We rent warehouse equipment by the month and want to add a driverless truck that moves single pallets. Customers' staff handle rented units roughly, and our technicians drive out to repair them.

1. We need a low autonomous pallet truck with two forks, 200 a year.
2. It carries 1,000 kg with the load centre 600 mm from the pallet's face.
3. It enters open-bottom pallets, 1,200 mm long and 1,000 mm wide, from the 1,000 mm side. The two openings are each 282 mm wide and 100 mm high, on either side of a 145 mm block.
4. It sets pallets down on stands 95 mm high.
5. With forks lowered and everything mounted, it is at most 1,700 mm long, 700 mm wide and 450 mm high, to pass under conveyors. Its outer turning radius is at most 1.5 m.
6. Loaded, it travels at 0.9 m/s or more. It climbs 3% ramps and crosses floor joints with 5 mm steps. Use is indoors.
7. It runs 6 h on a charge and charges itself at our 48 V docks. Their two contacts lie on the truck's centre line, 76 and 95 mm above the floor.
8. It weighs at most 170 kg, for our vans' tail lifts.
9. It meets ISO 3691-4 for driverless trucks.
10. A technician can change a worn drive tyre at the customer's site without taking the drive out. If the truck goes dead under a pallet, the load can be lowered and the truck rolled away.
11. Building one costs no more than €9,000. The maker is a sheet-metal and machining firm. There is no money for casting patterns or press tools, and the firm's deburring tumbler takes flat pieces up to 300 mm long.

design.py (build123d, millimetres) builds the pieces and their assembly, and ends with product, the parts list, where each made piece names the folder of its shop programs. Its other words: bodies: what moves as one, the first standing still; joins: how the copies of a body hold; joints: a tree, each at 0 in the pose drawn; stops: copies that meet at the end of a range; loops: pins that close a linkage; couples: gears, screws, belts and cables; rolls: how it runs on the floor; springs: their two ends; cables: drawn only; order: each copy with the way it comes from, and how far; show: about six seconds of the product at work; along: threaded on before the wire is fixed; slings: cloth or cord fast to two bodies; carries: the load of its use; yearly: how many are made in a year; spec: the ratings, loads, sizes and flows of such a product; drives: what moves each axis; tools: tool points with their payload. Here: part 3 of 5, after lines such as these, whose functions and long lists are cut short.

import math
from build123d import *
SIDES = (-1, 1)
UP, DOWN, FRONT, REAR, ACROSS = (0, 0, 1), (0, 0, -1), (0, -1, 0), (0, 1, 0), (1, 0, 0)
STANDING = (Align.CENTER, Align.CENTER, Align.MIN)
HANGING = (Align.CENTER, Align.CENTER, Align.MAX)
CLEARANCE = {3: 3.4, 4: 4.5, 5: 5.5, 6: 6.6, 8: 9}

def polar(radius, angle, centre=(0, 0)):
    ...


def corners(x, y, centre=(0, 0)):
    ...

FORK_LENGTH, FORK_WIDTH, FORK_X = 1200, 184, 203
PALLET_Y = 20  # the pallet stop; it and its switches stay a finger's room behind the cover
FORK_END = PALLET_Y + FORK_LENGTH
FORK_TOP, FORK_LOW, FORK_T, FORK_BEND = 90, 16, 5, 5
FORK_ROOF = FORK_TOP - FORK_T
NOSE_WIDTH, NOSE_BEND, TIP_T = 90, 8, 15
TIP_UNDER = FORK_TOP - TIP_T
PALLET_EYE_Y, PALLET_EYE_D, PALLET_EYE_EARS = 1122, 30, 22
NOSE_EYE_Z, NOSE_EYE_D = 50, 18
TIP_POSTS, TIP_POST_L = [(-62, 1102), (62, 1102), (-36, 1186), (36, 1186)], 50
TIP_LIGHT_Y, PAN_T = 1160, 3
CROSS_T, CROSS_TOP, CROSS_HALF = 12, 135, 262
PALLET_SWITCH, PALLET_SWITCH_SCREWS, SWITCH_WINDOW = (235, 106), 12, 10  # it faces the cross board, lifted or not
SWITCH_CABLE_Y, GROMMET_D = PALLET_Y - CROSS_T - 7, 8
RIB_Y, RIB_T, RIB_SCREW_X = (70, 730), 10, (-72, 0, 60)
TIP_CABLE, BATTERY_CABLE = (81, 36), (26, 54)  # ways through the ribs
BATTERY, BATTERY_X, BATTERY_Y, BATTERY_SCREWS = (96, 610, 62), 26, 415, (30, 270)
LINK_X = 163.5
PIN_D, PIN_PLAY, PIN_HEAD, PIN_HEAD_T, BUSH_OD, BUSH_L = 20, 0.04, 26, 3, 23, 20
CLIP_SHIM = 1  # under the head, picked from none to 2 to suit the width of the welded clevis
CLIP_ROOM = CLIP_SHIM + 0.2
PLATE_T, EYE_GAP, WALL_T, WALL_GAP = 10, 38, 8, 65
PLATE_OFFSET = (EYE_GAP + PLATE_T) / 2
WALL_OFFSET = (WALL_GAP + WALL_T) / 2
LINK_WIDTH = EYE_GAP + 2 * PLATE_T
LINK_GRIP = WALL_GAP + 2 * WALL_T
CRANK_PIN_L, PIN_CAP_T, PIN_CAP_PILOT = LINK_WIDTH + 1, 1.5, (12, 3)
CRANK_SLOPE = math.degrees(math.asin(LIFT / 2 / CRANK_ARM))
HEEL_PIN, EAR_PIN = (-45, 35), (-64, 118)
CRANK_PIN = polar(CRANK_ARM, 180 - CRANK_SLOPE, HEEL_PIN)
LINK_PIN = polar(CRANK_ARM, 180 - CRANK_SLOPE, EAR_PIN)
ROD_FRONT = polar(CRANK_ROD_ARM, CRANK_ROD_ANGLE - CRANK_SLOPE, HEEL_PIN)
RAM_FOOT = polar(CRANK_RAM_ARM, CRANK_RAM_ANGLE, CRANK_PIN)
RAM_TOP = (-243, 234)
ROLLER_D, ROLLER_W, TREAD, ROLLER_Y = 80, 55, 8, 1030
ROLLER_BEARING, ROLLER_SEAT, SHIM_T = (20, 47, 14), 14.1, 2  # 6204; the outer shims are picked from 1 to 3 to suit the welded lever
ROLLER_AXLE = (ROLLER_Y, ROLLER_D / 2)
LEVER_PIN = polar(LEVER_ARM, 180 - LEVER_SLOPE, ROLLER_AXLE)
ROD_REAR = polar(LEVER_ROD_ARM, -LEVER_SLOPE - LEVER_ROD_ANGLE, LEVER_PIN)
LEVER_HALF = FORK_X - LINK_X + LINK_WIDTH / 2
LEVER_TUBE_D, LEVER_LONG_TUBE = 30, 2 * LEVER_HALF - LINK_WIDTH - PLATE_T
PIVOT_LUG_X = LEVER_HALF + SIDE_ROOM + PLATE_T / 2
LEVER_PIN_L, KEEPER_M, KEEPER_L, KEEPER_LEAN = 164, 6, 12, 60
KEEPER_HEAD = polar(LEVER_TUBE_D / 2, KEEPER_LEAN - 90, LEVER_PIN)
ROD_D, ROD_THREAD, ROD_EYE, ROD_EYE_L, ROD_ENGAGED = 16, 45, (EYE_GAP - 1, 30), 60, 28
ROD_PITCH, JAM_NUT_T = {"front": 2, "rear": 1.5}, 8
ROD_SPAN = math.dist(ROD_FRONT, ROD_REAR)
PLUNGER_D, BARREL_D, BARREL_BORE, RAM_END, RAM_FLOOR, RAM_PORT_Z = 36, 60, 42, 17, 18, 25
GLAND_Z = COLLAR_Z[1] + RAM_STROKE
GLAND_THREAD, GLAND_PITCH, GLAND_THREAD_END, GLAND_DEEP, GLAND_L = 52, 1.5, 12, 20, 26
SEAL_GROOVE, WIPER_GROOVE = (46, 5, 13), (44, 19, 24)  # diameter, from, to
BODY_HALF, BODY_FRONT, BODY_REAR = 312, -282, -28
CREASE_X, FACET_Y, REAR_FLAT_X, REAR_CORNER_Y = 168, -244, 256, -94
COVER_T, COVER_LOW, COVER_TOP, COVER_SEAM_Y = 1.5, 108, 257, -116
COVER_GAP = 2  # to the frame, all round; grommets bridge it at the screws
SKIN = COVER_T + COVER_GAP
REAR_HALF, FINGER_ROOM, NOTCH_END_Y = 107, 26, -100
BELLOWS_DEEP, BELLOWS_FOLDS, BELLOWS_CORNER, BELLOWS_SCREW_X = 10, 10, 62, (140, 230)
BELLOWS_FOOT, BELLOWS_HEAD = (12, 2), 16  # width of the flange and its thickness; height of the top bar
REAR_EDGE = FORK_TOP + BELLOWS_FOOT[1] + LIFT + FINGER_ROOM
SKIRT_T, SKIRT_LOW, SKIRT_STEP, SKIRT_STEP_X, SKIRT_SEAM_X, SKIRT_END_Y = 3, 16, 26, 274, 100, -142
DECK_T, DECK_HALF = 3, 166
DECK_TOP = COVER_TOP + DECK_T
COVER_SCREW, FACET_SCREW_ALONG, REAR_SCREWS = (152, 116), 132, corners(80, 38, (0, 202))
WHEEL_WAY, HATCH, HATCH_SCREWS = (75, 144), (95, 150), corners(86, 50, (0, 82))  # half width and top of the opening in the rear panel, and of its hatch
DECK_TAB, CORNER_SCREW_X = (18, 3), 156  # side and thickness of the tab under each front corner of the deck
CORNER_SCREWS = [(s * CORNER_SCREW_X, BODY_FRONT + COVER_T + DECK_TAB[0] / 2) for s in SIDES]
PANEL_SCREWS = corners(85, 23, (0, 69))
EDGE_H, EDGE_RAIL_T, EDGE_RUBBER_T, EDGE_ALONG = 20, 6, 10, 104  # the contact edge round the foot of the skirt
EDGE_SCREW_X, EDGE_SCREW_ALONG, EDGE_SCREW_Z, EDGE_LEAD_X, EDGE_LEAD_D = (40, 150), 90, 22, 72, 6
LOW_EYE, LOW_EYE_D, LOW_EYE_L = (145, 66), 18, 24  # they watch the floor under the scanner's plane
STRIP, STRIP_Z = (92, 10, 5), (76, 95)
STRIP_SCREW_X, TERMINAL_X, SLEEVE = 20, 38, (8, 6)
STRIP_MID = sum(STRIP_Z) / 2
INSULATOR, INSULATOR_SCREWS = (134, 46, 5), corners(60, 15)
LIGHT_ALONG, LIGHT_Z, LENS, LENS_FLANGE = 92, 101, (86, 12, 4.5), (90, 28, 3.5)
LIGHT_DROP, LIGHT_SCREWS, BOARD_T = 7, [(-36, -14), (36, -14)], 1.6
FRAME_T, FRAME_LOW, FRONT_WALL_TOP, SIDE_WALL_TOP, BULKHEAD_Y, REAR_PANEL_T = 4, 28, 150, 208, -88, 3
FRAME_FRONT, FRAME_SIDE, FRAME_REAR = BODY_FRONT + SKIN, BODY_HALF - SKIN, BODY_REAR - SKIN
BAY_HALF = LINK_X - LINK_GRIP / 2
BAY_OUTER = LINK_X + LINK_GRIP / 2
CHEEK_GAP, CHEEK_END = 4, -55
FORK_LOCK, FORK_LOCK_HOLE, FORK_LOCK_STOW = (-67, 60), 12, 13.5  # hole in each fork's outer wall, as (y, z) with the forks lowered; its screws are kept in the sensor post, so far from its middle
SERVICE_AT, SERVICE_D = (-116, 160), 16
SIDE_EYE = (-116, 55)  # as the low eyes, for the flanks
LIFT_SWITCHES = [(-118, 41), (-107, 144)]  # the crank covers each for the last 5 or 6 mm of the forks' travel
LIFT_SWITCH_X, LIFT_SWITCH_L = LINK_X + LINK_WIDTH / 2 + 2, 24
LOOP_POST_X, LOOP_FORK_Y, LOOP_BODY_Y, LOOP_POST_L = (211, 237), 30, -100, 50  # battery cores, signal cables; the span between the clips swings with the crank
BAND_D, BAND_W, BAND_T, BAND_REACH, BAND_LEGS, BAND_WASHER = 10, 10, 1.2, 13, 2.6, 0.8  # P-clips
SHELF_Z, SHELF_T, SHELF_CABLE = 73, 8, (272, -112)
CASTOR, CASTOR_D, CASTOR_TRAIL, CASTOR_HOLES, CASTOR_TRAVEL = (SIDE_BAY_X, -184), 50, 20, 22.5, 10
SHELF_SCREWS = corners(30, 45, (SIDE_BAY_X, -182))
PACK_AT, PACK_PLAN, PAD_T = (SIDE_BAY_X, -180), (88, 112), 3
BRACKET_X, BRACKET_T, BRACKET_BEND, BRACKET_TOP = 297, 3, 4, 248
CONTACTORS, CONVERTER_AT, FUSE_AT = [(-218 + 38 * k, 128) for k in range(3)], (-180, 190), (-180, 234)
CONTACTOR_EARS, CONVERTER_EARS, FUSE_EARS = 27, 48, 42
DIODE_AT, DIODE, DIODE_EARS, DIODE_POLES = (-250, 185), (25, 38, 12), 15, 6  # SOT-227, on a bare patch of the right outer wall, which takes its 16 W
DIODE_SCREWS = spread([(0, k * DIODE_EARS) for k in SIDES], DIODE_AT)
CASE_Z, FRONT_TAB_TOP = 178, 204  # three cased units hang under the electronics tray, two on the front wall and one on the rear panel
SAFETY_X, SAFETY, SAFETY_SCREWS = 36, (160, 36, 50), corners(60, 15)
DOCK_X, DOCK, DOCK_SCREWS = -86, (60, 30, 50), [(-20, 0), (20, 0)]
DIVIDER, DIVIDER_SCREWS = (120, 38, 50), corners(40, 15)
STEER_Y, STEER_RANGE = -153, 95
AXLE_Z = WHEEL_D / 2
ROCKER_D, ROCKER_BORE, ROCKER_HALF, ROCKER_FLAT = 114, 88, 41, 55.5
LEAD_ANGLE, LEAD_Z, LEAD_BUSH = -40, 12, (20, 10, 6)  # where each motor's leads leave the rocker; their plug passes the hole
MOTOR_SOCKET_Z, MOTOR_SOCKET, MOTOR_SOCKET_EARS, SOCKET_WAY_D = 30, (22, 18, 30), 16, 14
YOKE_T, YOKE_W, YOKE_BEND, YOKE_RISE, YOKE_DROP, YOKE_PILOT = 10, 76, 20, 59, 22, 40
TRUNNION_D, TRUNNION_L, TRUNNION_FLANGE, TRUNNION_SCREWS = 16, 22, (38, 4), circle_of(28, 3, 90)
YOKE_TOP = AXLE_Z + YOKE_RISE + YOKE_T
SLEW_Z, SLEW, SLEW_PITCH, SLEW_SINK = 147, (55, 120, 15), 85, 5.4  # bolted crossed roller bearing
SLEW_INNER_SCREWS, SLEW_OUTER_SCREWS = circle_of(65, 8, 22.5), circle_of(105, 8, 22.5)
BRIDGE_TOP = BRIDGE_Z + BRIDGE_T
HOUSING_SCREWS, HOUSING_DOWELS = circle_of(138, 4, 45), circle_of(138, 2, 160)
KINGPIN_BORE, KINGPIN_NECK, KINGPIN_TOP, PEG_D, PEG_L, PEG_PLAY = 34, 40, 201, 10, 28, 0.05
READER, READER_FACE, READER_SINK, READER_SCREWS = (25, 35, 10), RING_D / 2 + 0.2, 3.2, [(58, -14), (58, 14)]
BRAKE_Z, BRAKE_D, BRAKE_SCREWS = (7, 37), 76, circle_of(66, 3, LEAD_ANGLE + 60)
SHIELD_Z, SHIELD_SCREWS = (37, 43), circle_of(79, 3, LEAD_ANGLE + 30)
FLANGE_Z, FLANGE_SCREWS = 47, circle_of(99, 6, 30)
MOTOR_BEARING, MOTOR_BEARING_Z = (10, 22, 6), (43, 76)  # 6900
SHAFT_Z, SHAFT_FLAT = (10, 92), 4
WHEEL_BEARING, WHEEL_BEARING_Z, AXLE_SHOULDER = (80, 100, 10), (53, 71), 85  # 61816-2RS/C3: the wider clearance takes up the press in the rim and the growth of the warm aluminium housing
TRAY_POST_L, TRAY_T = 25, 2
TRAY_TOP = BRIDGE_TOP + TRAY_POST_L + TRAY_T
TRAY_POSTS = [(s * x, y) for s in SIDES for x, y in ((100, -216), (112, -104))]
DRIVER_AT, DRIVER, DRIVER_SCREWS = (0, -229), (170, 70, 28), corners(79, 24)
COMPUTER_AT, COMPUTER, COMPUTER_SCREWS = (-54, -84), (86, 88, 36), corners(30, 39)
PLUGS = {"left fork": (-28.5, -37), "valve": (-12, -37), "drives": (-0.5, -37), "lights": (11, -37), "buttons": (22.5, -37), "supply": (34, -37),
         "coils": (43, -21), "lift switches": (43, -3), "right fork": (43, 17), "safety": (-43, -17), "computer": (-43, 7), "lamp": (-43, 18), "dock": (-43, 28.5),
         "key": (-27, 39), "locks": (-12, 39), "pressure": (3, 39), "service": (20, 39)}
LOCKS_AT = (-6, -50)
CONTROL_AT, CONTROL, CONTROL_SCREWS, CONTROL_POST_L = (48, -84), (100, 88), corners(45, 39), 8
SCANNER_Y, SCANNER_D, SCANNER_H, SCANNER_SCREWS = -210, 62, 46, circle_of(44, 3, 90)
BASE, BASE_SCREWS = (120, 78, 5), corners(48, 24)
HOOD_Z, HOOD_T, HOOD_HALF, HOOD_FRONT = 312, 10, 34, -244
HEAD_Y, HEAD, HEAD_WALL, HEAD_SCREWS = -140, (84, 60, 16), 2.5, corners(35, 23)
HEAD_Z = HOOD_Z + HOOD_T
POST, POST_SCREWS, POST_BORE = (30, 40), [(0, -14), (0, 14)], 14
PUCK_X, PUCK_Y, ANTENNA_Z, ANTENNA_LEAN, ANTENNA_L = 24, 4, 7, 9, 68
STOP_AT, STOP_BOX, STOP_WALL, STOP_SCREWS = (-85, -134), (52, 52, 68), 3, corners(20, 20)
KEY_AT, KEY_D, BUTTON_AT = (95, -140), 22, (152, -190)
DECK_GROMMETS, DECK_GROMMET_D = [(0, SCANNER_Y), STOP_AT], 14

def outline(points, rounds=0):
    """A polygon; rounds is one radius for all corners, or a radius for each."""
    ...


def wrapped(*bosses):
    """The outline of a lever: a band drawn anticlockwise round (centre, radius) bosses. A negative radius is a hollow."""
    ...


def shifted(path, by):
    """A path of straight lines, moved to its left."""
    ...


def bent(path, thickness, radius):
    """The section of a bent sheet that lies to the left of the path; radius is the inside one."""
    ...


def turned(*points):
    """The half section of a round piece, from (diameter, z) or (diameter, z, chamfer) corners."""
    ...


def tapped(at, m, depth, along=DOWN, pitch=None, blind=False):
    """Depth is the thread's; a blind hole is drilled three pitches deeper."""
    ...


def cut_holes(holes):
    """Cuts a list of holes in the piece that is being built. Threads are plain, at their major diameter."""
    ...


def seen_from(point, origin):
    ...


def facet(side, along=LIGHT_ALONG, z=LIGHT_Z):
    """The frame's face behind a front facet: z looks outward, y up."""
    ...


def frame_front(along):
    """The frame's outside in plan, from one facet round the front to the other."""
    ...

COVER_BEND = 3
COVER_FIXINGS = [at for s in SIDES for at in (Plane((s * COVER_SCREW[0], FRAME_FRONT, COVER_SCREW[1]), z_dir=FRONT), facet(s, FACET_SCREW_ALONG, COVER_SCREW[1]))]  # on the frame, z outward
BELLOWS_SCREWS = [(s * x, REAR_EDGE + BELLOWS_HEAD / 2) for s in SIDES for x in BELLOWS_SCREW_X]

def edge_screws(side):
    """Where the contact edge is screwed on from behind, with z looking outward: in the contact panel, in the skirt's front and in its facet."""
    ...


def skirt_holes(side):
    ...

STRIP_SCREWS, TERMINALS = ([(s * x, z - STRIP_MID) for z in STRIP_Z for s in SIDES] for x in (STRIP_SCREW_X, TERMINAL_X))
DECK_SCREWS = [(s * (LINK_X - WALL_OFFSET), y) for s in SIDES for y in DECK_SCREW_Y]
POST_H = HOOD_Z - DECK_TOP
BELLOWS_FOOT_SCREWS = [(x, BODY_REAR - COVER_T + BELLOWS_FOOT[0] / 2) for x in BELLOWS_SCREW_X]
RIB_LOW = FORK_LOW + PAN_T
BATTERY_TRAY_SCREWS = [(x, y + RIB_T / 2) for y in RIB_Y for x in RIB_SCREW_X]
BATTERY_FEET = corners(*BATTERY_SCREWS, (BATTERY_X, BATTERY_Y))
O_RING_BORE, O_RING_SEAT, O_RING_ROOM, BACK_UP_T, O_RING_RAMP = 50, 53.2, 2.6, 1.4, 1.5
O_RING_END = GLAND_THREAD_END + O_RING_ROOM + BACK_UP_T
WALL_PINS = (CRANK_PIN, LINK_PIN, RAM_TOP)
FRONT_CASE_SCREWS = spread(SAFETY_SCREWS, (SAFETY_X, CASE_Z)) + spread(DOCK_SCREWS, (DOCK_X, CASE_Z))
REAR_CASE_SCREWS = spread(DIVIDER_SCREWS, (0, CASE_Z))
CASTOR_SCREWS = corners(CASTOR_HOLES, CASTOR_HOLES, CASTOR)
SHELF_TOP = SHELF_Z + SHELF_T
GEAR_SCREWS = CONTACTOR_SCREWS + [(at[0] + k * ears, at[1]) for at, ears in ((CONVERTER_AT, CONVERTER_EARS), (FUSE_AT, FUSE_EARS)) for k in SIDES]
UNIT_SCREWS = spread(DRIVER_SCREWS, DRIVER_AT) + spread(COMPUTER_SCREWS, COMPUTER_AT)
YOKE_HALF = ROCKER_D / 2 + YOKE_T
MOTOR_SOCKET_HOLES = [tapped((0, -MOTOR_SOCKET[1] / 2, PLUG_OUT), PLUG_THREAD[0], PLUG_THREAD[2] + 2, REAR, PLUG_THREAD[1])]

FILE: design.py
# ---------------------------------------------------------------- other bought units

def make_castor_plate():
    with BuildPart() as plate:
        with BuildSketch():
            RectangleRounded(58, 58, 6)
            with Locations(corners(CASTOR_HOLES, CASTOR_HOLES)):
                Circle(CLEARANCE[6] / 2, mode=Mode.SUBTRACT)
        extrude(amount=-3)
        revolve(turned((0, -3), (44, -3), (44, -7.9), (12, -7.9), (12, -11.1), (15, -11.1), (15, -12.5), (0, -12.5)), Axis.Z)
    return plate.part


CASTOR_AXLE = (CASTOR_TRAIL, CASTOR_D / 2 - SHELF_Z)
CASTOR_PIVOT, CASTOR_CROWN, CASTOR_STOP_ARM, CASTOR_INSIDE = (-36, CASTOR_AXLE[1]), -11, 20, 12
CASTOR_SWING = round(math.degrees(math.asin(CASTOR_TRAVEL / math.dist(CASTOR_PIVOT, CASTOR_AXLE))), 1)
CASTOR_STOP = polar(CASTOR_STOP_ARM, 90, CASTOR_PIVOT)
# 91 N/mm, 46 free and 42 fitted: 120 N on the wheel as it leaves its stop and 210 N at the end of its travel, so the drive wheels keep the rest
SPRING_WIRE, SPRING_MEAN, SPRING_COILS, SPRING_L, SPRING_Y = 4, 16, 7, 42, -18
SPRING_SEAT = CASTOR_CROWN - SPRING_L


def make_castor_fork():
    """Crown, and a post ahead of the wheel with the pins on which the arm swings and stops."""
    y, z = CASTOR_PIVOT
    with BuildPart() as fork:
        with BuildSketch(Plane.XY.offset(CASTOR_CROWN)):
            Circle(22)
            Rectangle(2 * CASTOR_INSIDE - 0.4, 6 - y, align=(Align.CENTER, Align.MAX))
            Circle(6.1, mode=Mode.SUBTRACT)
        extrude(amount=3)
        with Locations((0, y, CASTOR_CROWN)):
            Box(2 * CASTOR_INSIDE - 0.4, 12, CASTOR_CROWN - z + 6, align=HANGING)
        for at, d in ((CASTOR_PIVOT, 8), (CASTOR_STOP, 5)):
            with Locations(Plane.YZ * Pos(*at)):
                Cylinder(d / 2, 2 * CASTOR_INSIDE + 7)
    return fork.part


def make_castor_arm():
    """Two legs, joined by the axle and the spring's seat. The ends of their slots are the stops."""
    slot = [polar(CASTOR_STOP_ARM, 90 - turn, CASTOR_PIVOT) for turn in (0, CASTOR_SWING)]
    with BuildPart() as arm:
        with BuildSketch(Plane.YZ.offset(CASTOR_INSIDE)):
            add(wrapped((CASTOR_PIVOT, 8), (CASTOR_AXLE, 8), (slot[1], 7), (slot[0], 7)))
            with Locations(CASTOR_PIVOT):
                Circle(4.05, mode=Mode.SUBTRACT)
            add(wrapped((slot[0], 2.52), (slot[1], 2.52)), mode=Mode.SUBTRACT)
        extrude(amount=3)
        mirror(about=Plane.YZ)
        with Locations(Plane.YZ * Pos(*CASTOR_AXLE)):
            Cylinder(4, 2 * CASTOR_INSIDE + 7)
        with Locations((0, SPRING_Y, SPRING_SEAT)):
            Box(2 * CASTOR_INSIDE, SPRING_MEAN + SPRING_WIRE + 1, 3, align=HANGING)
            Cylinder((SPRING_MEAN - SPRING_WIRE) / 2 - 0.5, 6, align=STANDING)
    return arm.part


def make_castor_spring():
    """Both ends are ground flat."""
    with BuildPart() as spring:
        with BuildLine():
            coil = Helix(SPRING_L / SPRING_COILS, SPRING_L, SPRING_MEAN / 2)
        with BuildSketch(Plane(coil @ 0, z_dir=coil % 0)):
            Circle(SPRING_WIRE / 2)
        sweep(is_frenet=True)
        Box(2 * SPRING_MEAN, 2 * SPRING_MEAN, SPRING_L, align=STANDING, mode=Mode.INTERSECT)
    return spring.part


def make_castor_wheel():
    with BuildPart() as wheel:
        revolve(turned((8.1, -11.8), (16, -11.8), (16, -11), (CASTOR_D, -11, 2), (CASTOR_D, 11, 2), (16, 11), (16, 11.8), (8.1, 11.8)), Axis.Z)
    return wheel.part


PACK_PORT, PACK_COIL, GAUGE_PORT = (-6, 32, 146), (2, 40), (29, 40)
MANIFOLD_TOP, PACK_COIL_L, PRESSURE_SENSOR_L = 76, 44, 34
PACK_HOLES = [*(tapped((*seen_from(point, PACK_AT), 0), 5, 10, UP) for point in SHELF_SCREWS), tapped((*GAUGE_PORT, MANIFOLD_TOP), 10, 11, pitch=1)]


def make_power_pack():
    """Tank, manifold with pump and valves, motor, lowering coil and a riser with the port."""
    with BuildPart() as pack:
        with BuildSketch():
            RectangleRounded(*PACK_PLAN, 8)
        extrude(amount=46)
        with Locations((0, 0, 46)):
            Box(PACK_PLAN[0] - 4, PACK_PLAN[1] - 4, MANIFOLD_TOP - 46, align=STANDING)
        with Locations((0, -15, MANIFOLD_TOP)):
            Cylinder(39, 92, align=STANDING)
        with Locations((*PACK_COIL, MANIFOLD_TOP)):
            Cylinder(13, PACK_COIL_L, align=STANDING)
        with Locations((-28, 39, MANIFOLD_TOP)):
            Box(24, 26, 86, align=STANDING)
        with Locations(Plane(PACK_PORT, z_dir=(-1, 0, 0))):
            Cylinder(5.5, 12, align=STANDING)
        cut_holes(PACK_HOLES)
    return pack.part


def make_pressure_sensor():
    """Weighs the load by the pressure in the line to the rams. Its hexagon seals on z = 0, in a port to ISO 9974."""
    with BuildPart() as sensor:
        revolve(turned((0, -8), (10, -8, 0.6), (10, 0), (16, 0), (16, PRESSURE_SENSOR_L - SOCKET_L, 1), (0, PRESSURE_SENSOR_L - SOCKET_L)), Axis.Z)
        with BuildSketch():
            RegularPolygon(8.5, 6, major_radius=False)
        extrude(amount=8)
        add_sockets([((0, 0, PRESSURE_SENSOR_L), UP, (8, 8))])
    return sensor.part


BATTERY_HOLES = [tapped((x, y, 0), 4, 9, UP) for x, y in corners(*BATTERY_SCREWS)]
BATTERY_PLUG = (0, -BATTERY[1] / 2 - 14, BATTERY_CABLE[1] - RIB_LOW)

def make_battery():
    with BuildPart() as battery:
        Box(*BATTERY, align=STANDING)
        fillet(battery.edges().filter_by(Axis.Y), 4)
        with Locations(Plane(BATTERY_PLUG, z_dir=REAR)):
            Cylinder(11, 14, align=STANDING)  # keyed power and data plug
        cut_holes(BATTERY_HOLES)
    return battery.part


SOCKET_L = 6


def add_sockets(sockets):
    """Adds sockets to the unit that is being built. Each is given by its mouth, the way it looks and its size; two cut corners key it."""
    for mouth, way, (wide, high) in sockets:
        x, y = wide / 2, high / 2
        key = outline([(-x, -y), (x, -y), (x, y - 1.5), (x - 1.5, y), (1.5 - x, y), (-x, y - 1.5)])
        extrude(Plane(mouth, x_dir=REAR if way[0] else ACROSS, z_dir=way) * key, 2 * SOCKET_L, dir=-Vector(way))


def make_boxed_unit(foot, body, screws, fins=0, sockets=()):
    """A cased unit on a 3 mm foot, for M4 screws."""
    with BuildPart() as unit:
        Box(*foot, 3, align=STANDING)
        Box(*body, align=STANDING)
        fillet(unit.edges().group_by(Axis.Z)[-1], 1.5)
        if fins:
            with Locations((0, 0, body[2])):
                with GridLocations(body[0] / (fins + 1), 0, fins, 1):
                    Box(4, body[1], 10, mode=Mode.SUBTRACT)
        add_sockets(sockets)
        with Locations(screws):
            Hole(CLEARANCE[4] / 2)
    return unit.part


def back_holes(screws, way):
    return [tapped((x, 0, z), 4, 9, way) for x, z in screws]


def make_hung_unit(size, screws, above, below):
    """A case that is screwed to the front wall through its back. Its sockets look up and down, each at an (x, y)."""
    mouth = size[2] / 2 + SOCKET_L
    with BuildPart() as unit:
        Box(*size, align=(Align.CENTER, Align.MIN, Align.CENTER))
        fillet(unit.edges().filter_by(Axis.Y), 2)
        add_sockets([((x, y, k * mouth), (0, 0, k), (9, 10)) for k, places in ((1, above), (-1, below)) for x, y in places])
        cut_holes(back_holes(screws, REAR))
    return unit.part


SAFETY_ABOVE = {"drives": (61, 6), "encoders": (61, 18), "stop": (61, 30), "scanner": (73, 9), "board": (73, 27)}
SAFETY_BELOW = {"left": (-72, 9), "left side": (-72, 24), "edge": (EDGE_LEAD_X - SAFETY_X, 9), "right": (68, 9), "right side": (68, 24)}
DOCK_OUT, DOCK_IN = (-18, 15), (8, 15)


def make_safety_controller():
    return make_hung_unit(SAFETY, SAFETY_SCREWS, SAFETY_ABOVE.values(), SAFETY_BELOW.values())


def make_dock_converter():
    return make_hung_unit(DOCK, DOCK_SCREWS, [DOCK_OUT], [DOCK_IN])


DIVIDER_Y = FRAME_REAR - REAR_PANEL_T
DIVIDER_PORTS = {name: (x, -DIVIDER[1] - 12, 19) for name, x in (("left", -45), ("pump", -15), ("right", 45))}


def make_flow_divider():
    """Two gear sections on one shaft. Each has a port, a lock valve, and a bypass valve round its gears; the coils stand at the ends."""
    wide, deep, high = DIVIDER
    with BuildPart() as divider:
        Box(*DIVIDER, align=(Align.CENTER, Align.MAX, Align.CENTER))
        chamfer(divider.edges().filter_by(Axis.X), 0.5)
        with Locations([Plane.YZ * Pos(-deep / 2 - 2, k * high / 4) for k in SIDES]):
            Cylinder(11.5, wide + 64)
        with Locations([Plane(port, z_dir=REAR) for port in DIVIDER_PORTS.values()]):
            Cylinder(5.5, 12, align=STANDING)
        add_sockets([((LOCKS_AT[0], LOCKS_AT[1] - DIVIDER_Y, high / 2 + 3), UP, (7, 7))])
        cut_holes(back_holes(DIVIDER_SCREWS, FRONT))
    return divider.part


def make_drive_controller():
    """One socket for each wheel drive, and those for CAN, the steering encoder and the supply. Two go to the safety controller: the stop signals, and all three encoders."""
    end, face = DRIVER[0] / 2 - 12, DRIVER[1] / 2
    sockets = [*(((s * 6.5, face, 18), REAR, (12, 18)) for s in SIDES), ((45, face, 13), REAR, (12, 8)), ((62, face, 9), REAR, (8, 8)),
               ((end, 24, 16), ACROSS, (10, 12)), ((end, -24, 16), ACROSS, (8, 8)), ((end, -10, 16), ACROSS, (10, 8))]
    return make_boxed_unit(DRIVER[:2], (2 * (end - SOCKET_L), 2 * (face - SOCKET_L), DRIVER[2]), DRIVER_SCREWS, 15, sockets)


def make_computer():
    """Sockets for the scanner, two pairs of antennas, and supply with CAN."""
    end, face = COMPUTER[0] / 2, 10 - COMPUTER[1] / 2
    sockets = [((-1, face, 19), FRONT, (14, 12)), ((17, face, 17), FRONT, (12, 6)), ((30, face, 23), FRONT, (12, 6)), ((end, PLUGS["computer"][1], 23), ACROSS, (14, 8))]
    return make_boxed_unit(COMPUTER[:2], (2 * (end - SOCKET_L), -2 * (face + SOCKET_L), COMPUTER[2]), COMPUTER_SCREWS, 9, sockets)


def make_contactor():
    """Two shrouded terminal blocks, and the coil's socket."""
    sockets = [((0, 12.5, 52), UP, (30, 11)), ((0, -9.5, 52), UP, (30, 17)), ((0, 22, 40), REAR, (8, 6))]
    return make_boxed_unit((34, 2 * CONTACTOR_EARS + 10), (34, 40, 52 - SOCKET_L), [(0, k * CONTACTOR_EARS) for k in SIDES], 0, sockets)


def make_converter():
    """Sockets for input and output."""
    sockets = [((x, y, 30), UP, (9, 9)) for x, y in ((6, 15), (-15, 5))]
    return make_boxed_unit((2 * CONVERTER_EARS + 10, 50), (86, 50, 30 - SOCKET_L), [(k * CONVERTER_EARS, 0) for k in SIDES], 8, sockets)


def make_fuse_holder():
    return make_boxed_unit((2 * FUSE_EARS + 10, 24), (74, 24, 28), [(k * FUSE_EARS, 0) for k in SIDES])


def make_charge_diode():
    """Lets the charger feed the batteries, but not the batteries the strips. The anode's terminal is the lower."""
    wide, long, high = DIODE
    with BuildPart() as diode:
        with BuildSketch():
            RectangleRounded(wide, long, 4)
            with GridLocations(0, 2 * DIODE_EARS, 1, 2):
                Circle(CLEARANCE[4] / 2, mode=Mode.SUBTRACT)
        extrude(amount=2)
        Box(wide, 2 * DIODE_EARS - 9, high - 3, align=STANDING)
        with GridLocations(0, 2 * DIODE_POLES, 1, 2):
            Box(wide - 4, 8, high, align=STANDING)
    return diode.part


def make_pallet_switch():
    with BuildPart() as switch:
        Box(2 * PALLET_SWITCH_SCREWS + 10, 18, 10, align=STANDING)
        with GridLocations(2 * PALLET_SWITCH_SCREWS, 0, 2, 1):
            Hole(CLEARANCE[4] / 2)
    return switch.part


def make_pallet_eye():
    with BuildPart() as eye:
        with BuildSketch():
            SlotCenterToCenter(2 * PALLET_EYE_EARS, 12)
            with GridLocations(2 * PALLET_EYE_EARS, 0, 2, 1):
                Circle(CLEARANCE[4] / 2, mode=Mode.SUBTRACT)
        extrude(amount=-3)
        revolve(turned((0, -10), (PALLET_EYE_D, -10), (PALLET_EYE_D, TIP_T - 0.2, 0.5), (0, TIP_T - 0.2)), Axis.Z)
    return eye.part


def make_barrel_sensor(d, length):
    """The sensing face lies on z = 0, the plug points up."""
    with BuildPart() as sensor:
        revolve(turned((0, 0), (d, 0, 0.4), (d, length - 4), (0.6 * d, length - 4), (0.6 * d, length), (0, length)), Axis.Z)
    return sensor.part


SCANNER_HOLES = [tapped((x, y, 0), 4, 7, UP) for x, y in SCANNER_SCREWS]
SCANNER_WINDOW = (8, SCANNER_H - 2)


def make_scanner_body():
    low, high = SCANNER_WINDOW
    with BuildPart() as scanner:
        revolve(turned((0, 0), (SCANNER_D + 2, 0), (SCANNER_D + 2, low, 1), (36, low), (36, high), (SCANNER_D - 6, high), (SCANNER_D - 6, SCANNER_H), (0, SCANNER_H)), Axis.Z)
        cut_holes(SCANNER_HOLES)
    return scanner.part


def make_scanner_window():
    low, high = SCANNER_WINDOW
    with BuildPart() as window:
        revolve(turned((SCANNER_D - 4, low), (SCANNER_D, low), (SCANNER_D - 6, high), (SCANNER_D - 10, high)), Axis.Z)
    return window.part


def make_rod_antenna():
    """Hinged stub on an SMA bulkhead, leaning outward."""
    with BuildPart() as antenna:
        revolve(turned((0, -8), (6, -8), (6, 0), (11, 0), (11, 16, 2), (0, 16)), Axis.Z)
        with Locations(Pos(0, 0, 9.5) * Rot(ANTENNA_LEAN - 90, 0, 0)):
            Cylinder(4.5, 12, align=STANDING)
            with Locations((0, 0, 10)):
                Cylinder(7, ANTENNA_L - 10, align=STANDING)
        fillet(antenna.edges().sort_by(Axis.Y)[-1], 3)
    return antenna.part


def make_panel_part(d, behind, *above):
    """A threaded barrel behind a panel, and the outline of what stands on it."""
    with BuildPart() as part:
        revolve(turned((0, -behind), (d, -behind), (d, 0), *above), Axis.Z)
    return part.part


def make_puck_antenna():
    return make_panel_part(10, 8, (26, 0), (26, 7), (23, 11), (14, 13), (0, 13))


def make_status_lamp():
    return make_panel_part(6, 9, (8, 0), (8, 5, 2), (0, 5))


def make_deck_button():
    return make_panel_part(16, 26, (20, 0), (20, 2.5, 1), (13, 2.5), (13, 2), (12, 2), (12, 3), (0, 3))


def make_stop_body():
    return make_panel_part(16, 9.5, (20, 0), (20, 5, 0.8), (13.4, 5), (13.4, 0), (0, 0))


def make_stop_head():
    with BuildPart() as head:
        with Locations((0, 0, 13)):
            Cylinder(15, 14, align=STANDING)
        fillet(head.edges().group_by(Axis.Z)[-1], 7)
        fillet(head.edges().group_by(Axis.Z)[0], 1.5)
        with Locations((0, 0, 4.2)):
            Cylinder(6.55, 20, align=STANDING)
    return head.part


def make_stop_nut():
    with BuildPart() as nut:
        with BuildSketch(Plane.XY.offset(-2)):
            Circle(10)
            with PolarLocations(10, 12):
                Circle(1, mode=Mode.SUBTRACT)
            Circle(8, mode=Mode.SUBTRACT)
        extrude(amount=-4)
    return nut.part


STOP_TABS = corners(4.4, 6.65)


def make_stop_contacts():
    with BuildPart() as contacts:
        with BuildSketch(Plane.XY.offset(-9.5)):
            RectangleRounded(20, 20, 2)
        extrude(amount=-6)
        with Locations((0, 0, -15.5)):
            with GridLocations(8.8, 0, 2, 1):
                Box(8.5, 17.8, 12.5, align=HANGING)
        with Locations((0, 0, -28)):
            with Locations(STOP_TABS):
                Box(2.8, 0.5, 6, align=HANGING)  # solder tabs
    return contacts.part


KEY_NECK, KEY_BODY, KEY_STUD_L, KEY_STUD_Y = 18, (34, 20), 10, 8
KEY_SOCKET = (0, KEY_BODY[0] / 2 + 4, -7)


def make_key_switch():
    """The battery's master switch. Its body bears under the deck, on z = 0, and has two studs, and a socket for its two auxiliary contacts."""
    d, deep = KEY_BODY
    with BuildPart() as switch:
        revolve(turned((0, -deep), (d, -deep, 2), (d, 0), (KEY_D, 0), (KEY_D, KEY_NECK, 1), (12, KEY_NECK), (12, 4), (0, 4)), Axis.Z)
        with Locations([(0, s * KEY_STUD_Y, -deep) for s in SIDES]):
            Cylinder(3, KEY_STUD_L, align=HANGING)
        add_sockets([(KEY_SOCKET, REAR, (10, 7))])
    return switch.part


def make_key():
    """It comes out only when the switch is off."""
    with BuildPart() as key:
        revolve(turned((0, 4), (11.9, 4, 0.5), (11.9, 42, 2), (0, 42)), Axis.Z)
        extrude(Plane.XZ * wrapped(((0, 36), 5), ((24, 34), 4)), 2.5, both=True)
    return key.part


def make_service_socket():
    return make_panel_part(SERVICE_D, 12, (20, 0), (20, 3, 0.8), (0, 3))  # with its cap on


def make_low_eye():
    return make_panel_part(LOW_EYE_D, LOW_EYE_L, (21, 0), (21, 1.5, 0.6), (15, 1.5), (15, 1), (0, 1))


EDGE_HOLES = [tapped(tuple(at.offset(SKIRT_T).origin), 4, EDGE_RAIL_T, tuple(at.z_dir)) for s in SIDES for at in edge_screws(s)]


def edge_layer(start, thickness):
    """The plan of a layer of the contact edge that starts so far before the skirt."""
    return Plane.XY.offset(SKIRT_LOW) * bent(shifted(frame_front(EDGE_ALONG), -SKIRT_T - start - thickness), thickness, 2 * SKIRT_T + start)


def make_edge_rail():
    with BuildPart() as rail:
        extrude(edge_layer(0, EDGE_RAIL_T), EDGE_H, dir=UP)
        with Locations(Plane((EDGE_LEAD_X, FRAME_FRONT - SKIRT_T, EDGE_SCREW_Z), z_dir=REAR)):
            Cylinder(EDGE_LEAD_D / 2, 2 * SKIRT_T, align=STANDING)  # the lead's sleeve
        cut_holes(EDGE_HOLES)
    return rail.part


def make_contact_edge():
    with BuildPart() as rubber:
        extrude(edge_layer(EDGE_RAIL_T, EDGE_RUBBER_T), EDGE_H, dir=UP)
        nose = rubber.edges().filter_by(Plane.XY).filter_by(Axis.X).group_by(Axis.Y)[0]
        fillet(nose, EDGE_RUBBER_T - 3)
    return rubber.part


# The bellows close the opening over each fork, along the inside of the cover
BELLOWS_TURN = math.degrees(math.atan2(REAR_CORNER_Y - BODY_REAR, BODY_HALF - REAR_FLAT_X))
BELLOWS_PATH = shifted([polar(BELLOWS_CORNER, BELLOWS_TURN, (REAR_FLAT_X, BODY_REAR)), (REAR_FLAT_X, BODY_REAR), (REAR_HALF + 3, BODY_REAR)], COVER_T)
BELLOWS_Z = FORK_TOP + BELLOWS_FOOT[1]
BELLOWS_H = REAR_EDGE - BELLOWS_Z
BELLOWS_HEAD_HOLES = [tapped((x, BODY_REAR - COVER_T, BELLOWS_HEAD / 2), 4, BELLOWS_DEEP, FRONT) for x in BELLOWS_SCREW_X]


def make_bellows():
    pleats = [((BELLOWS_DEEP - 1) * (1 - k % 2), BELLOWS_H * k / (2 * BELLOWS_FOLDS)) for k in range(2 * BELLOWS_FOLDS + 1)]
    section = pleats + [(deep + 1, z) for deep, z in pleats[::-1]]
    with BuildPart() as cloth:
        loft([Face(Wire.make_polygon([(*shifted(BELLOWS_PATH, deep)[k], z) for deep, z in section])) for k in range(len(BELLOWS_PATH))], ruled=True)
    return cloth.part


def make_bellows_foot():
    flange, thick = BELLOWS_FOOT
    with BuildPart() as foot:
        extrude(outline(BELLOWS_PATH + shifted(BELLOWS_PATH, BELLOWS_DEEP)[::-1]), thick, dir=UP)
        with Locations((sum(BELLOWS_SCREW_X) / 2, BELLOWS_FOOT_SCREWS[0][1], 0)):
            Box(BELLOWS_SCREW_X[1] - BELLOWS_SCREW_X[0] + 20, flange, thick, align=STANDING)
        with Locations(BELLOWS_FOOT_SCREWS):
            Hole(CLEARANCE[4] / 2)
    return foot.part


def make_bellows_head():
    with BuildPart() as head:
        extrude(outline(BELLOWS_PATH + shifted(BELLOWS_PATH, BELLOWS_DEEP)[::-1], [0, COVER_BEND + 1, 0, 0, 0, 0]), BELLOWS_HEAD, dir=UP)
        cut_holes(BELLOWS_HEAD_HOLES)
    return head.part


# ---------------------------------------------------------------- where each copy stands; left copies come first

def facing(point, way, x=None):
    return Location(Plane(point, x_dir=x, z_dir=way))


def across(x, point=(0, 0), way=1):
    """On a pin across the truck: the piece's x lies along Y, its y up, its z across."""
    return facing((x, *point), (way, 0, 0), (0, way, 0))


def plate_at(x, thickness, point=(0, 0)):
    return across(x - thickness / 2, point)


def flat_at(side, z, thickness):
    """A flat piece of the right side, turned over for the left."""
    return Pos(0, 0, z) if side > 0 else Pos(0, 0, z + thickness) * Rot(0, 180, 0)


def toward(start, end):
    return (0, end[0] - start[0], end[1] - start[1])


def ram(side):
    return facing((side * LINK_X, *RAM_TOP), toward(RAM_TOP, RAM_FOOT), (-1, 0, 0))


def rod(side):
    return facing((side * LINK_X, *ROD_FRONT), toward(ROD_FRONT, ROD_REAR), (1, 0, 0))


def wheel(side):
    return across(0, (STEER_Y, AXLE_Z), side)


def lead_side(side):
    """A wheel's place, turned so that its y points the way the leads leave."""
    return wheel(side) * Rot(0, 0, LEAD_ANGLE - 90)


def on_wheels(points, z, flipped=False):
    return [wheel(s) * Pos(x, y, z) * Rot(180 * flipped, 0, 0) for s in SIDES for x, y in points]


def pin_head(side, point):
    """Pins of the body go in from the side bays, those of the forks from between the forks."""
    return across(side * (BAY_OUTER + CLIP_SHIM), point, side) if point in WALL_PINS else across(side * (BAY_HALF - CLIP_SHIM), point, -side)


def clip_on(head, grip):
    return head * Pos(0, 0, -grip - CLIP_ROOM - 0.05) * Rot(180, 0, 0)


def shim_on(head):
    return head * Pos(0, 0, -CLIP_SHIM)


def screws_at(points, z, way=UP, centre=(0, 0)):
    return [facing((centre[0] + x, centre[1] + y, z), way) for x, y in points]


def in_forks(points, z, way=UP):
    return [facing((s * (FORK_X + x), y, z), way) for s in SIDES for x, y in points]


MIDDLE = [(0, 0)]
WHEELS, RAMS = [wheel(s) for s in SIDES], [ram(s) for s in SIDES]
STEERING = (0, STEER_Y)
LINK_PINS = (*WALL_PINS, HEEL_PIN, EAR_PIN)
LINK_MID = ((LINK_PIN[0] + EAR_PIN[0]) / 2, (LINK_PIN[1] + EAR_PIN[1]) / 2)
ROLLERS = [across(s * (FORK_X + k * (ROLLER_W + SHIM_T) / 2), ROLLER_AXLE) for s in SIDES for k in SIDES]
ROLLER_BEARINGS = [roller * Rot(90 - 90 * k, 0, 0) * Pos(0, 0, ROLLER_W / 2 - ROLLER_SEAT) for roller in ROLLERS for k in SIDES]
AXLES = [across(s * (FORK_X - LEVER_HALF - CLIP_SHIM), ROLLER_AXLE, -s) for s in SIDES]
EYES = [facing((s * LINK_X, *a), (1, 0, 0), toward(a, b)) for s in SIDES for a, b in ((ROD_FRONT, ROD_REAR), (ROD_REAR, ROD_FRONT))]
TIP_FLOOR_Z = TIP_UNDER - TIP_POST_L - PAN_T
LIGHTS = [Location(facet(s)) for s in SIDES] + [facing((s * FORK_X, TIP_LIGHT_Y, TIP_FLOOR_Z + PAN_T), DOWN, (-1, 0, 0)) for s in SIDES]
TRUNNIONS = [facing((0, STEER_Y + s * YOKE_HALF, AXLE_Z), (0, s, 0), (-s, 0, 0)) for s in SIDES]
MOTOR_SOCKETS = [at * Pos(0, MOTOR_SOCKET_Z) for at in TRUNNIONS]
MOTOR_PLUGS = [at * facing(MOTOR_SOCKET_HOLES[0]["at"], FRONT, ACROSS) for at in MOTOR_SOCKETS]
CASTORS = [Pos(s * CASTOR[0], CASTOR[1], SHELF_Z) for s in SIDES]
PACK = Pos(-PACK_AT[0], PACK_AT[1], SHELF_TOP + PAD_T)
GEAR_X, INSULATOR_BACK = BRACKET_X - BRACKET_T, FRAME_FRONT + INSULATOR[2]
SCANNER, STOP = Pos(0, SCANNER_Y, DECK_TOP + BASE[2]), Pos(*STOP_AT, DECK_TOP + STOP_BOX[2])
ANTENNAS = [across(s * HEAD[0] / 2, (HEAD_Y, HEAD_Z + ANTENNA_Z), s) for s in SIDES]
PUCKS, LAMP = [Pos(s * PUCK_X, HEAD_Y + PUCK_Y, HEAD_Z + HEAD[2]) for s in SIDES], Pos(0, HEAD_Y + PUCK_Y, HEAD_Z + HEAD[2])
BUTTONS, KEY = [Pos(s * BUTTON_AT[0], BUTTON_AT[1], DECK_TOP) for s in SIDES], Pos(*KEY_AT, COVER_TOP)
NOSE_EYES = in_forks([(0, FORK_END)], NOSE_EYE_Z, FRONT)
PROXIMITY = [across(LIFT_SWITCH_X, point) for point in LIFT_SWITCHES]
PALLET_SWITCHES = [facing((s * PALLET_SWITCH[0], PALLET_Y - CROSS_T, PALLET_SWITCH[1]), FRONT, (1, 0, 0)) for s in SIDES]
LOOP_POSTS = [facing((s * x, LOOP_FORK_Y, FORK_ROOF), DOWN, (-s, 0, 0)) for s in SIDES for x in LOOP_POST_X]
LOOP_CLIPS = {"Fork": [post * Pos(0, 0, LOOP_POST_L) for post in LOOP_POSTS], "Body": [facing((s * x, LOOP_BODY_Y, SHELF_TOP), UP, (-s, 0, 0)) for s in SIDES for x in LOOP_POST_X]}
PIN_CAPS = [across(s * (LINK_X + k * CRANK_PIN_L / 2), point, s * k) for s in SIDES for point in (ROD_FRONT, RAM_FOOT) for k in SIDES]
COVER_GROMMETS = [Location(at.offset(SKIN)) for at in COVER_FIXINGS] + [facing((x, BODY_REAR, z), REAR) for x, z in REAR_SCREWS]
SLEEVES = [facing((x, FRAME_FRONT, STRIP_MID + z), REAR, (math.copysign(1, x), 0, 0)) for x, z in TERMINALS]
SERVICE, SLIP_RING = across(FRAME_SIDE, SERVICE_AT), Pos(*STEERING, KINGPIN_TOP)
SAFETY_CASE, DOCK_CASE = (Pos(x, FRAME_FRONT + FRAME_T, CASE_Z) for x in (SAFETY_X, DOCK_X))
DIVIDER_CASE = Pos(0, DIVIDER_Y, CASE_Z)


def behind(places, panel):
    return [place * Pos(0, 0, -panel) * Rot(180, 0, 0) for place in places]


PLACES = {
    "Shoulder": [flat_at(s, COVER_TOP, COVER_T) for s in SIDES],
    "Deck tab": screws_at(CORNER_SCREWS, COVER_TOP - DECK_TAB[1]), "Corner screw": screws_at(CORNER_SCREWS, DECK_TOP),
    "Cover grommet": COVER_GROMMETS,
    "Cover screw": [at * Pos(0, 0, COVER_GAP) for at in COVER_GROMMETS[:len(COVER_FIXINGS)]],
    "Rear cover screw": [at * Pos(0, 0, COVER_GAP) for at in COVER_GROMMETS[len(COVER_FIXINGS):]],
    "Rear cover nut": [facing((x, FRAME_REAR - REAR_PANEL_T, z), FRONT) for x, z in REAR_SCREWS],
    "Hatch screw": [facing((x, FRAME_REAR + REAR_PANEL_T, z), REAR) for x, z in HATCH_SCREWS],
    "Hatch nut": [facing((x, FRAME_REAR - REAR_PANEL_T, z), FRONT) for x, z in HATCH_SCREWS],
    "Bellows": [flat_at(s, BELLOWS_Z, BELLOWS_H) for s in SIDES],
    "Bellows foot": [flat_at(s, FORK_TOP, BELLOWS_FOOT[1]) for s in SIDES],
    "Bellows head": [flat_at(s, REAR_EDGE, BELLOWS_HEAD) for s in SIDES],
    "Bellows foot screw": [Pos(s * x, y, BELLOWS_Z) for s in SIDES for x, y in BELLOWS_FOOT_SCREWS],
    "Bellows head screw": [facing((x, BODY_REAR, z), REAR) for x, z in BELLOWS_SCREWS],
    "Edge screw": [facing(at.origin, -at.z_dir) for s in SIDES for at in edge_screws(s)],
    "Low eye": [facing((s * LOW_EYE[0], FRAME_FRONT - SKIRT_T, LOW_EYE[1]), FRONT) for s in SIDES],
    "Side eye": [across(s * FRAME_SIDE, SIDE_EYE, s) for s in SIDES],
    "Case screw": [facing((x, FRAME_FRONT, z), FRONT) for x, z in FRONT_CASE_SCREWS] + [facing((x, FRAME_REAR, z), REAR) for x, z in REAR_CASE_SCREWS],
    "Service socket": [SERVICE], "Service nut": behind([SERVICE], FRAME_T),
    "Skirt screw": [facing(hole["at"], -Vector(hole["along"])) for s in SIDES for hole in skirt_holes(s) if "countersink" in hole],
    "Panel screw": [facing((x, FRAME_FRONT - SKIRT_T, z), FRONT) for x, z in PANEL_SCREWS],
    "Insulator screw": [facing((x, INSULATOR_BACK, STRIP_MID + z), REAR) for x, z in INSULATOR_SCREWS],
    "Charging strip": [facing((0, FRAME_FRONT, z), FRONT, (1, 0, 0)) for z in STRIP_Z],
    "Contact sleeve": SLEEVES,
    **{name: [at * Pos(0, 0, SLEEVE[1] + z) for at in SLEEVES] for name, z in (("Ring terminal", 0), ("Terminal washer", 0.8), ("Terminal screw", 1.7))},
    "Strip washer": [facing((x, INSULATOR_BACK, STRIP_MID + z), REAR) for x, z in STRIP_SCREWS],
    "Strip screw": [facing((x, INSULATOR_BACK + 0.8, STRIP_MID + z), REAR) for x, z in STRIP_SCREWS],
    "Lens": LIGHTS,
    "Light board": [light * Pos(0, 0, -LENS_FLANGE[2] - BOARD_T) for light in LIGHTS],
    "Light screw": [light * facing((x, y, -LENS_FLANGE[2] - BOARD_T), DOWN) for light in LIGHTS for x, y in LIGHT_SCREWS],
    "Deck screw": screws_at(DECK_SCREWS, DECK_TOP),
    "Base screw": screws_at(BASE_SCREWS, DECK_TOP + BASE[2], UP, (0, SCANNER_Y)),
    "Base nut": screws_at(BASE_SCREWS, COVER_TOP, DOWN, (0, SCANNER_Y)),
    "Scanner screw": screws_at(SCANNER_SCREWS, DECK_TOP, DOWN, (0, SCANNER_Y)),
    "Post screw": screws_at(POST_SCREWS, COVER_TOP, DOWN, (0, HEAD_Y)),
    "Fork lock screw": [across(POST[0] / 2, (HEAD_Y + s * FORK_LOCK_STOW, DECK_TOP + POST_H / 2)) for s in SIDES],
    "Hood screw": screws_at(POST_SCREWS, HEAD_Z, UP, (0, HEAD_Y)),
    "Head screw": screws_at(HEAD_SCREWS, HOOD_Z, DOWN, (0, HEAD_Y)),
    "Stop box screw": screws_at(STOP_SCREWS, COVER_TOP, DOWN, STOP_AT),
    "Rod antenna": ANTENNAS, "Antenna nut": behind(ANTENNAS, HEAD_WALL),
    "Puck antenna": PUCKS, "Puck nut": behind(PUCKS, HEAD_WALL),
    "Status lamp": [LAMP], "Lamp nut": behind([LAMP], HEAD_WALL),
    "Deck button": BUTTONS, "Button nut": behind(BUTTONS, DECK_T),
    "Key switch": [KEY], "Key nut": [KEY * Pos(0, 0, DECK_T)], "Key": [KEY],

    "Tip plate": [Pos(s * FORK_X, 0, TIP_UNDER) for s in SIDES],
    "Nose band": [Pos(s * FORK_X, 0, 0) for s in SIDES],
    "Tip floor": [Pos(s * FORK_X, 0, TIP_FLOOR_Z) for s in SIDES],
    "Tip post": in_forks(TIP_POSTS, TIP_UNDER, DOWN),
    "Tip screw": in_forks(TIP_POSTS, TIP_FLOOR_Z, DOWN),
    "Pallet eye": [Pos(s * FORK_X, PALLET_EYE_Y, TIP_UNDER) for s in SIDES],
    "Eye screw": in_forks([(k * PALLET_EYE_EARS, PALLET_EYE_Y) for k in SIDES], TIP_UNDER - 3, DOWN),
    "Nose eye": NOSE_EYES, "Nose eye nut": [eye * Pos(0, 0, FORK_T) for eye in NOSE_EYES],
    "Pallet switch": PALLET_SWITCHES,
    "Grommet": [Pos(s * PALLET_SWITCH[0], SWITCH_CABLE_Y, FORK_TOP) for s in SIDES],
    "Deck grommet": [Pos(*at, DECK_TOP) for at in DECK_GROMMETS],
    "Switch screw": [switch * Pos(k * PALLET_SWITCH_SCREWS, 0, 10) for switch in PALLET_SWITCHES for k in SIDES],
    "Fork clip post": LOOP_POSTS,
    **{f"{end} {name}": [clip * Pos(0, 0, z) for clip in clips] for end, clips in LOOP_CLIPS.items() for name, z in (
        ("cable clip", 0), ("clip washer", BAND_LEGS), ("clip screw", BAND_LEGS + BAND_WASHER))},
    "Heel lug": [plate_at(s * (LINK_X + k * WALL_OFFSET), WALL_T) for s in SIDES for k in SIDES],
    "Link ear": [plate_at(s * (LINK_X + k * WALL_OFFSET), WALL_T) for s in SIDES for k in SIDES],
    "Pivot lug": [plate_at(s * (FORK_X + k * PIVOT_LUG_X), PLATE_T) for s in SIDES for k in SIDES],
    "Pivot bush": [across(s * (FORK_X + k * (PIVOT_LUG_X - PLATE_T / 2)), LEVER_PIN, -s * k) for s in SIDES for k in SIDES],
    "Fork rib": [facing((s * FORK_X, y + RIB_T * (s > 0), 0), (0, -s, 0), (s, 0, 0)) for s in SIDES for y in RIB_Y],
    "Battery": [Pos(s * (FORK_X + BATTERY_X), BATTERY_Y, RIB_LOW) for s in SIDES],
    "Battery screw": in_forks(BATTERY_FEET, FORK_LOW, DOWN),
    "Battery tray screw": in_forks(BATTERY_TRAY_SCREWS, FORK_LOW, DOWN),

    "Crank plate": [plate_at(s * (LINK_X + k * PLATE_OFFSET), PLATE_T, CRANK_PIN) for s in SIDES for k in SIDES],
    "Crank hub": [plate_at(s * LINK_X, EYE_GAP, CRANK_PIN) for s in SIDES],
    "Crank bush": [across(s * (LINK_X + k * LINK_WIDTH / 2), point, s * k) for s in SIDES for k in SIDES for point in (CRANK_PIN, HEEL_PIN)],
    "Crank pin": [across(s * LINK_X, point) for s in SIDES for point in (ROD_FRONT, RAM_FOOT)],
    "Pin cap": PIN_CAPS, "Pin cap screw": [cap * Pos(0, 0, PIN_CAP_T) for cap in PIN_CAPS],
    "Link web": [plate_at(s * LINK_X, PLATE_T, LINK_MID) * Rot(0, 0, -CRANK_SLOPE) for s in SIDES],
    "Link boss": [plate_at(s * LINK_X, LINK_WIDTH, point) for s in SIDES for point in (LINK_PIN, EAR_PIN)],

    "Link bush": [across(s * (LINK_X + k * LINK_WIDTH / 2), point, s * k) for s in SIDES for point in (LINK_PIN, EAR_PIN) for k in SIDES],
    "Link pin": [pin_head(s, point) for s in SIDES for point in LINK_PINS],
    "Link shim": [shim_on(pin_head(s, point)) for s in SIDES for point in LINK_PINS],
    "Side shim": [across(s * (LINK_X + k * WALL_GAP / 2), point, -s * k) for s in SIDES for point in LINK_PINS for k in SIDES],
    "Link clip": [clip_on(pin_head(s, point), LINK_GRIP) for s in SIDES for point in LINK_PINS],
    "Pull rod": [rod(s) * Pos(0, 0, ROD_EYE_L - ROD_ENGAGED) for s in SIDES],
    "Front rod eye": EYES[::2], "Rear rod eye": EYES[1::2], "Eye bush": [eye * Pos(0, 0, -BUSH_L / 2) for eye in EYES],
    "Front jam nut": [rod(s) * Pos(0, 0, ROD_EYE_L) for s in SIDES],
    "Rear jam nut": [rod(s) * Pos(0, 0, ROD_SPAN - ROD_EYE_L - JAM_NUT_T) for s in SIDES],
    "Lever arm": [plate_at(s * (FORK_X + k * (LEVER_HALF - PLATE_T / 2)), PLATE_T, LEVER_PIN) for s in SIDES for k in SIDES],
    "Lever lug": [plate_at(s * (LINK_X + PLATE_OFFSET), PLATE_T, LEVER_PIN) for s in SIDES],
    "Short lever tube": [plate_at(s * LINK_X, EYE_GAP, LEVER_PIN) * Rot(0, 0, KEEPER_LEAN) for s in SIDES],
    "Long lever tube": [plate_at(s * (LINK_X + (LINK_WIDTH + LEVER_LONG_TUBE) / 2), LEVER_LONG_TUBE, LEVER_PIN) for s in SIDES],
    "Eye pin": [across(s * LINK_X, ROD_REAR, s) for s in SIDES],
    "Lever pin": [across(s * FORK_X, LEVER_PIN, s) * Rot(0, 0, s * KEEPER_LEAN) for s in SIDES],
    "Lever shim": [across(s * (FORK_X + k * LEVER_HALF), LEVER_PIN, s * k) for s in SIDES for k in SIDES],
    "Keeper screw": [facing((s * LINK_X, *KEEPER_HEAD), toward(LEVER_PIN, KEEPER_HEAD)) for s in SIDES],
    "Roller axle": AXLES, "Axle shim": [shim_on(axle) for axle in AXLES], "Axle clip": [clip_on(axle, 2 * LEVER_HALF) for axle in AXLES],
    "Roller core": ROLLERS, "Roller tread": ROLLERS,
    "Roller bearing inner ring": ROLLER_BEARINGS, "Roller bearing outer ring": ROLLER_BEARINGS,
    "Roller shim": [plate_at(s * FORK_X + k * (ROLLER_W + SHIM_T), SHIM_T, ROLLER_AXLE) for s in SIDES for k in (-1, 0, 1)],

    "Ram barrel": RAMS, "Plunger": RAMS,
    "Ram gland": [at * Pos(0, 0, GLAND_Z) for at in RAMS],
    "Rod seal": [at * Pos(0, 0, GLAND_Z + SEAL_GROOVE[2]) * Rot(180, 0, 0) for at in RAMS],
    "Wiper": [at * Pos(0, 0, GLAND_Z + WIPER_GROOVE[1]) for at in RAMS],
    "Gland O-ring": [at * Pos(0, 0, GLAND_Z + GLAND_THREAD_END + O_RING_ROOM / 2) for at in RAMS],
    "Back-up ring": [at * Pos(0, 0, GLAND_Z + O_RING_END - BACK_UP_T) for at in RAMS],
    "Barrel bush": [across(s * LINK_X + k * 6, RAM_TOP, k) for s in SIDES for k in SIDES],
    "Plunger bush": [plate_at(s * LINK_X, BUSH_L, RAM_FOOT) for s in SIDES],
    "Hose fitting": [at * facing((0, BARREL_D / 2, RAM_PORT_Z), REAR) for at in RAMS],

    "Inner wall": [plate_at(s * (LINK_X - WALL_OFFSET), WALL_T) for s in SIDES],
    "Outer wall": [plate_at(s * (LINK_X + WALL_OFFSET), WALL_T) for s in SIDES],
    "Shelf": [flat_at(s, SHELF_Z, SHELF_T) for s in SIDES],
    "Cheek": [plate_at(s * (FORK_X + FORK_WIDTH / 2 + CHEEK_GAP + FRAME_T / 2), FRAME_T) for s in SIDES],
    "Castor plate": CASTORS, "Castor fork": CASTORS, "Castor arm": CASTORS,
    "Castor spring": [at * Pos(0, SPRING_Y, SPRING_SEAT) for at in CASTORS],
    "Castor wheel": [at * across(0, CASTOR_AXLE) for at in CASTORS],
    "Castor screw": [facing((s * x, y, SHELF_Z - 3), DOWN) for s in SIDES for x, y in CASTOR_SCREWS],
    "Pressure sensor": [PACK * Pos(*GAUGE_PORT, MANIFOLD_TOP)],
    "Pack screw": screws_at([(-x, y) for x, y in SHELF_SCREWS], SHELF_Z, DOWN),
    "Bracket screw": screws_at(SHELF_SCREWS, SHELF_Z, DOWN),
    "Bracket nut": screws_at(SHELF_SCREWS, SHELF_TOP + BRACKET_T),
    "Gear nut": [across(BRACKET_X, point) for point in GEAR_SCREWS],
    "Contactor": [across(GEAR_X, at, -1) for at in CONTACTORS],
    "Gear screw": [across(GEAR_X - 3, point, -1) for point in GEAR_SCREWS],
    "Diode screw": [across(BAY_OUTER + 2, point) for point in DIODE_SCREWS],
    "Lift switch": PROXIMITY, "Lift switch nut": [across(BAY_OUTER, point) for point in LIFT_SWITCHES],
    "Tray post": screws_at(TRAY_POSTS, BRIDGE_TOP),
    "Tray screw": screws_at(TRAY_POSTS, TRAY_TOP),
    "Unit screw": screws_at(UNIT_SCREWS, TRAY_TOP + 3), "Unit nut": screws_at(UNIT_SCREWS, TRAY_TOP - TRAY_T, DOWN),
    "Board post": screws_at(CONTROL_SCREWS, TRAY_TOP - TRAY_T, UP, CONTROL_AT),
    "Board screw": screws_at(CONTROL_SCREWS, TRAY_TOP + CONTROL_POST_L + BOARD_T, UP, CONTROL_AT),

    "Housing screw": screws_at(HOUSING_SCREWS, BRIDGE_TOP, UP, STEERING),
    "Housing dowel": screws_at(HOUSING_DOWELS, BRIDGE_TOP - 25, UP, STEERING),
    "Outer ring screw": screws_at(SLEW_OUTER_SCREWS, SLEW_Z + SLEW_SINK, DOWN, STEERING),
    "Inner ring screw": screws_at(SLEW_INNER_SCREWS, YOKE_TOP - YOKE_T, DOWN, STEERING),
    "Reader screw": screws_at(READER_SCREWS, BRIDGE_TOP + READER[2] - READER_SINK, UP, STEERING),
    "Trunnion": TRUNNIONS,
    "Trunnion bush": [facing((0, STEER_Y + s * ROCKER_FLAT, AXLE_Z), (0, s, 0)) for s in SIDES],
    "Trunnion screw": [at * Pos(x, y, TRUNNION_FLANGE[1]) for at in TRUNNIONS for x, y in TRUNNION_SCREWS],
    **{name: WHEELS for name in ("Motor housing", "End shield", "Rotor shaft", "Wheel rim", "Tyre band", "Tyre", "Hub cap", "Stator stack", "Stator windings", "Hall board", "Rotor ring",
                                 "Brake body", "Brake disc", "Reducer ring", "Reducer sun", "Reducer output")},
    "Shaft encoder": [lead_side(s) for s in SIDES],
    "Lead bush": [lead_side(s) * facing((0, ROCKER_D / 2, LEAD_Z), REAR) for s in SIDES],
    "Motor socket": MOTOR_SOCKETS, "Motor plug": MOTOR_PLUGS,
    "Socket screw": [at * Pos(k * MOTOR_SOCKET_EARS, 0, 3) for at in MOTOR_SOCKETS for k in SIDES],
    "Encoder magnet": on_wheels(MIDDLE, SHAFT_Z[0] - 3),
    "Wheel spacer": on_wheels(MIDDLE, WHEEL_BEARING_Z[0] + WHEEL_BEARING[2]),
    **{f"Motor bearing {ring} ring": [at * Pos(0, 0, z) for at in WHEELS for z in MOTOR_BEARING_Z] for ring in ("inner", "outer")},
    **{f"Wheel bearing {ring} ring": [at * Pos(0, 0, z) for at in WHEELS for z in WHEEL_BEARING_Z] for ring in ("inner", "outer")},
    "Flange screw": on_wheels(FLANGE_SCREWS, FLANGE_Z),
    "Shield screw": on_wheels(SHIELD_SCREWS, SHIELD_Z[0], True),
    "Brake screw": on_wheels(BRAKE_SCREWS, BRAKE_Z[0], True),
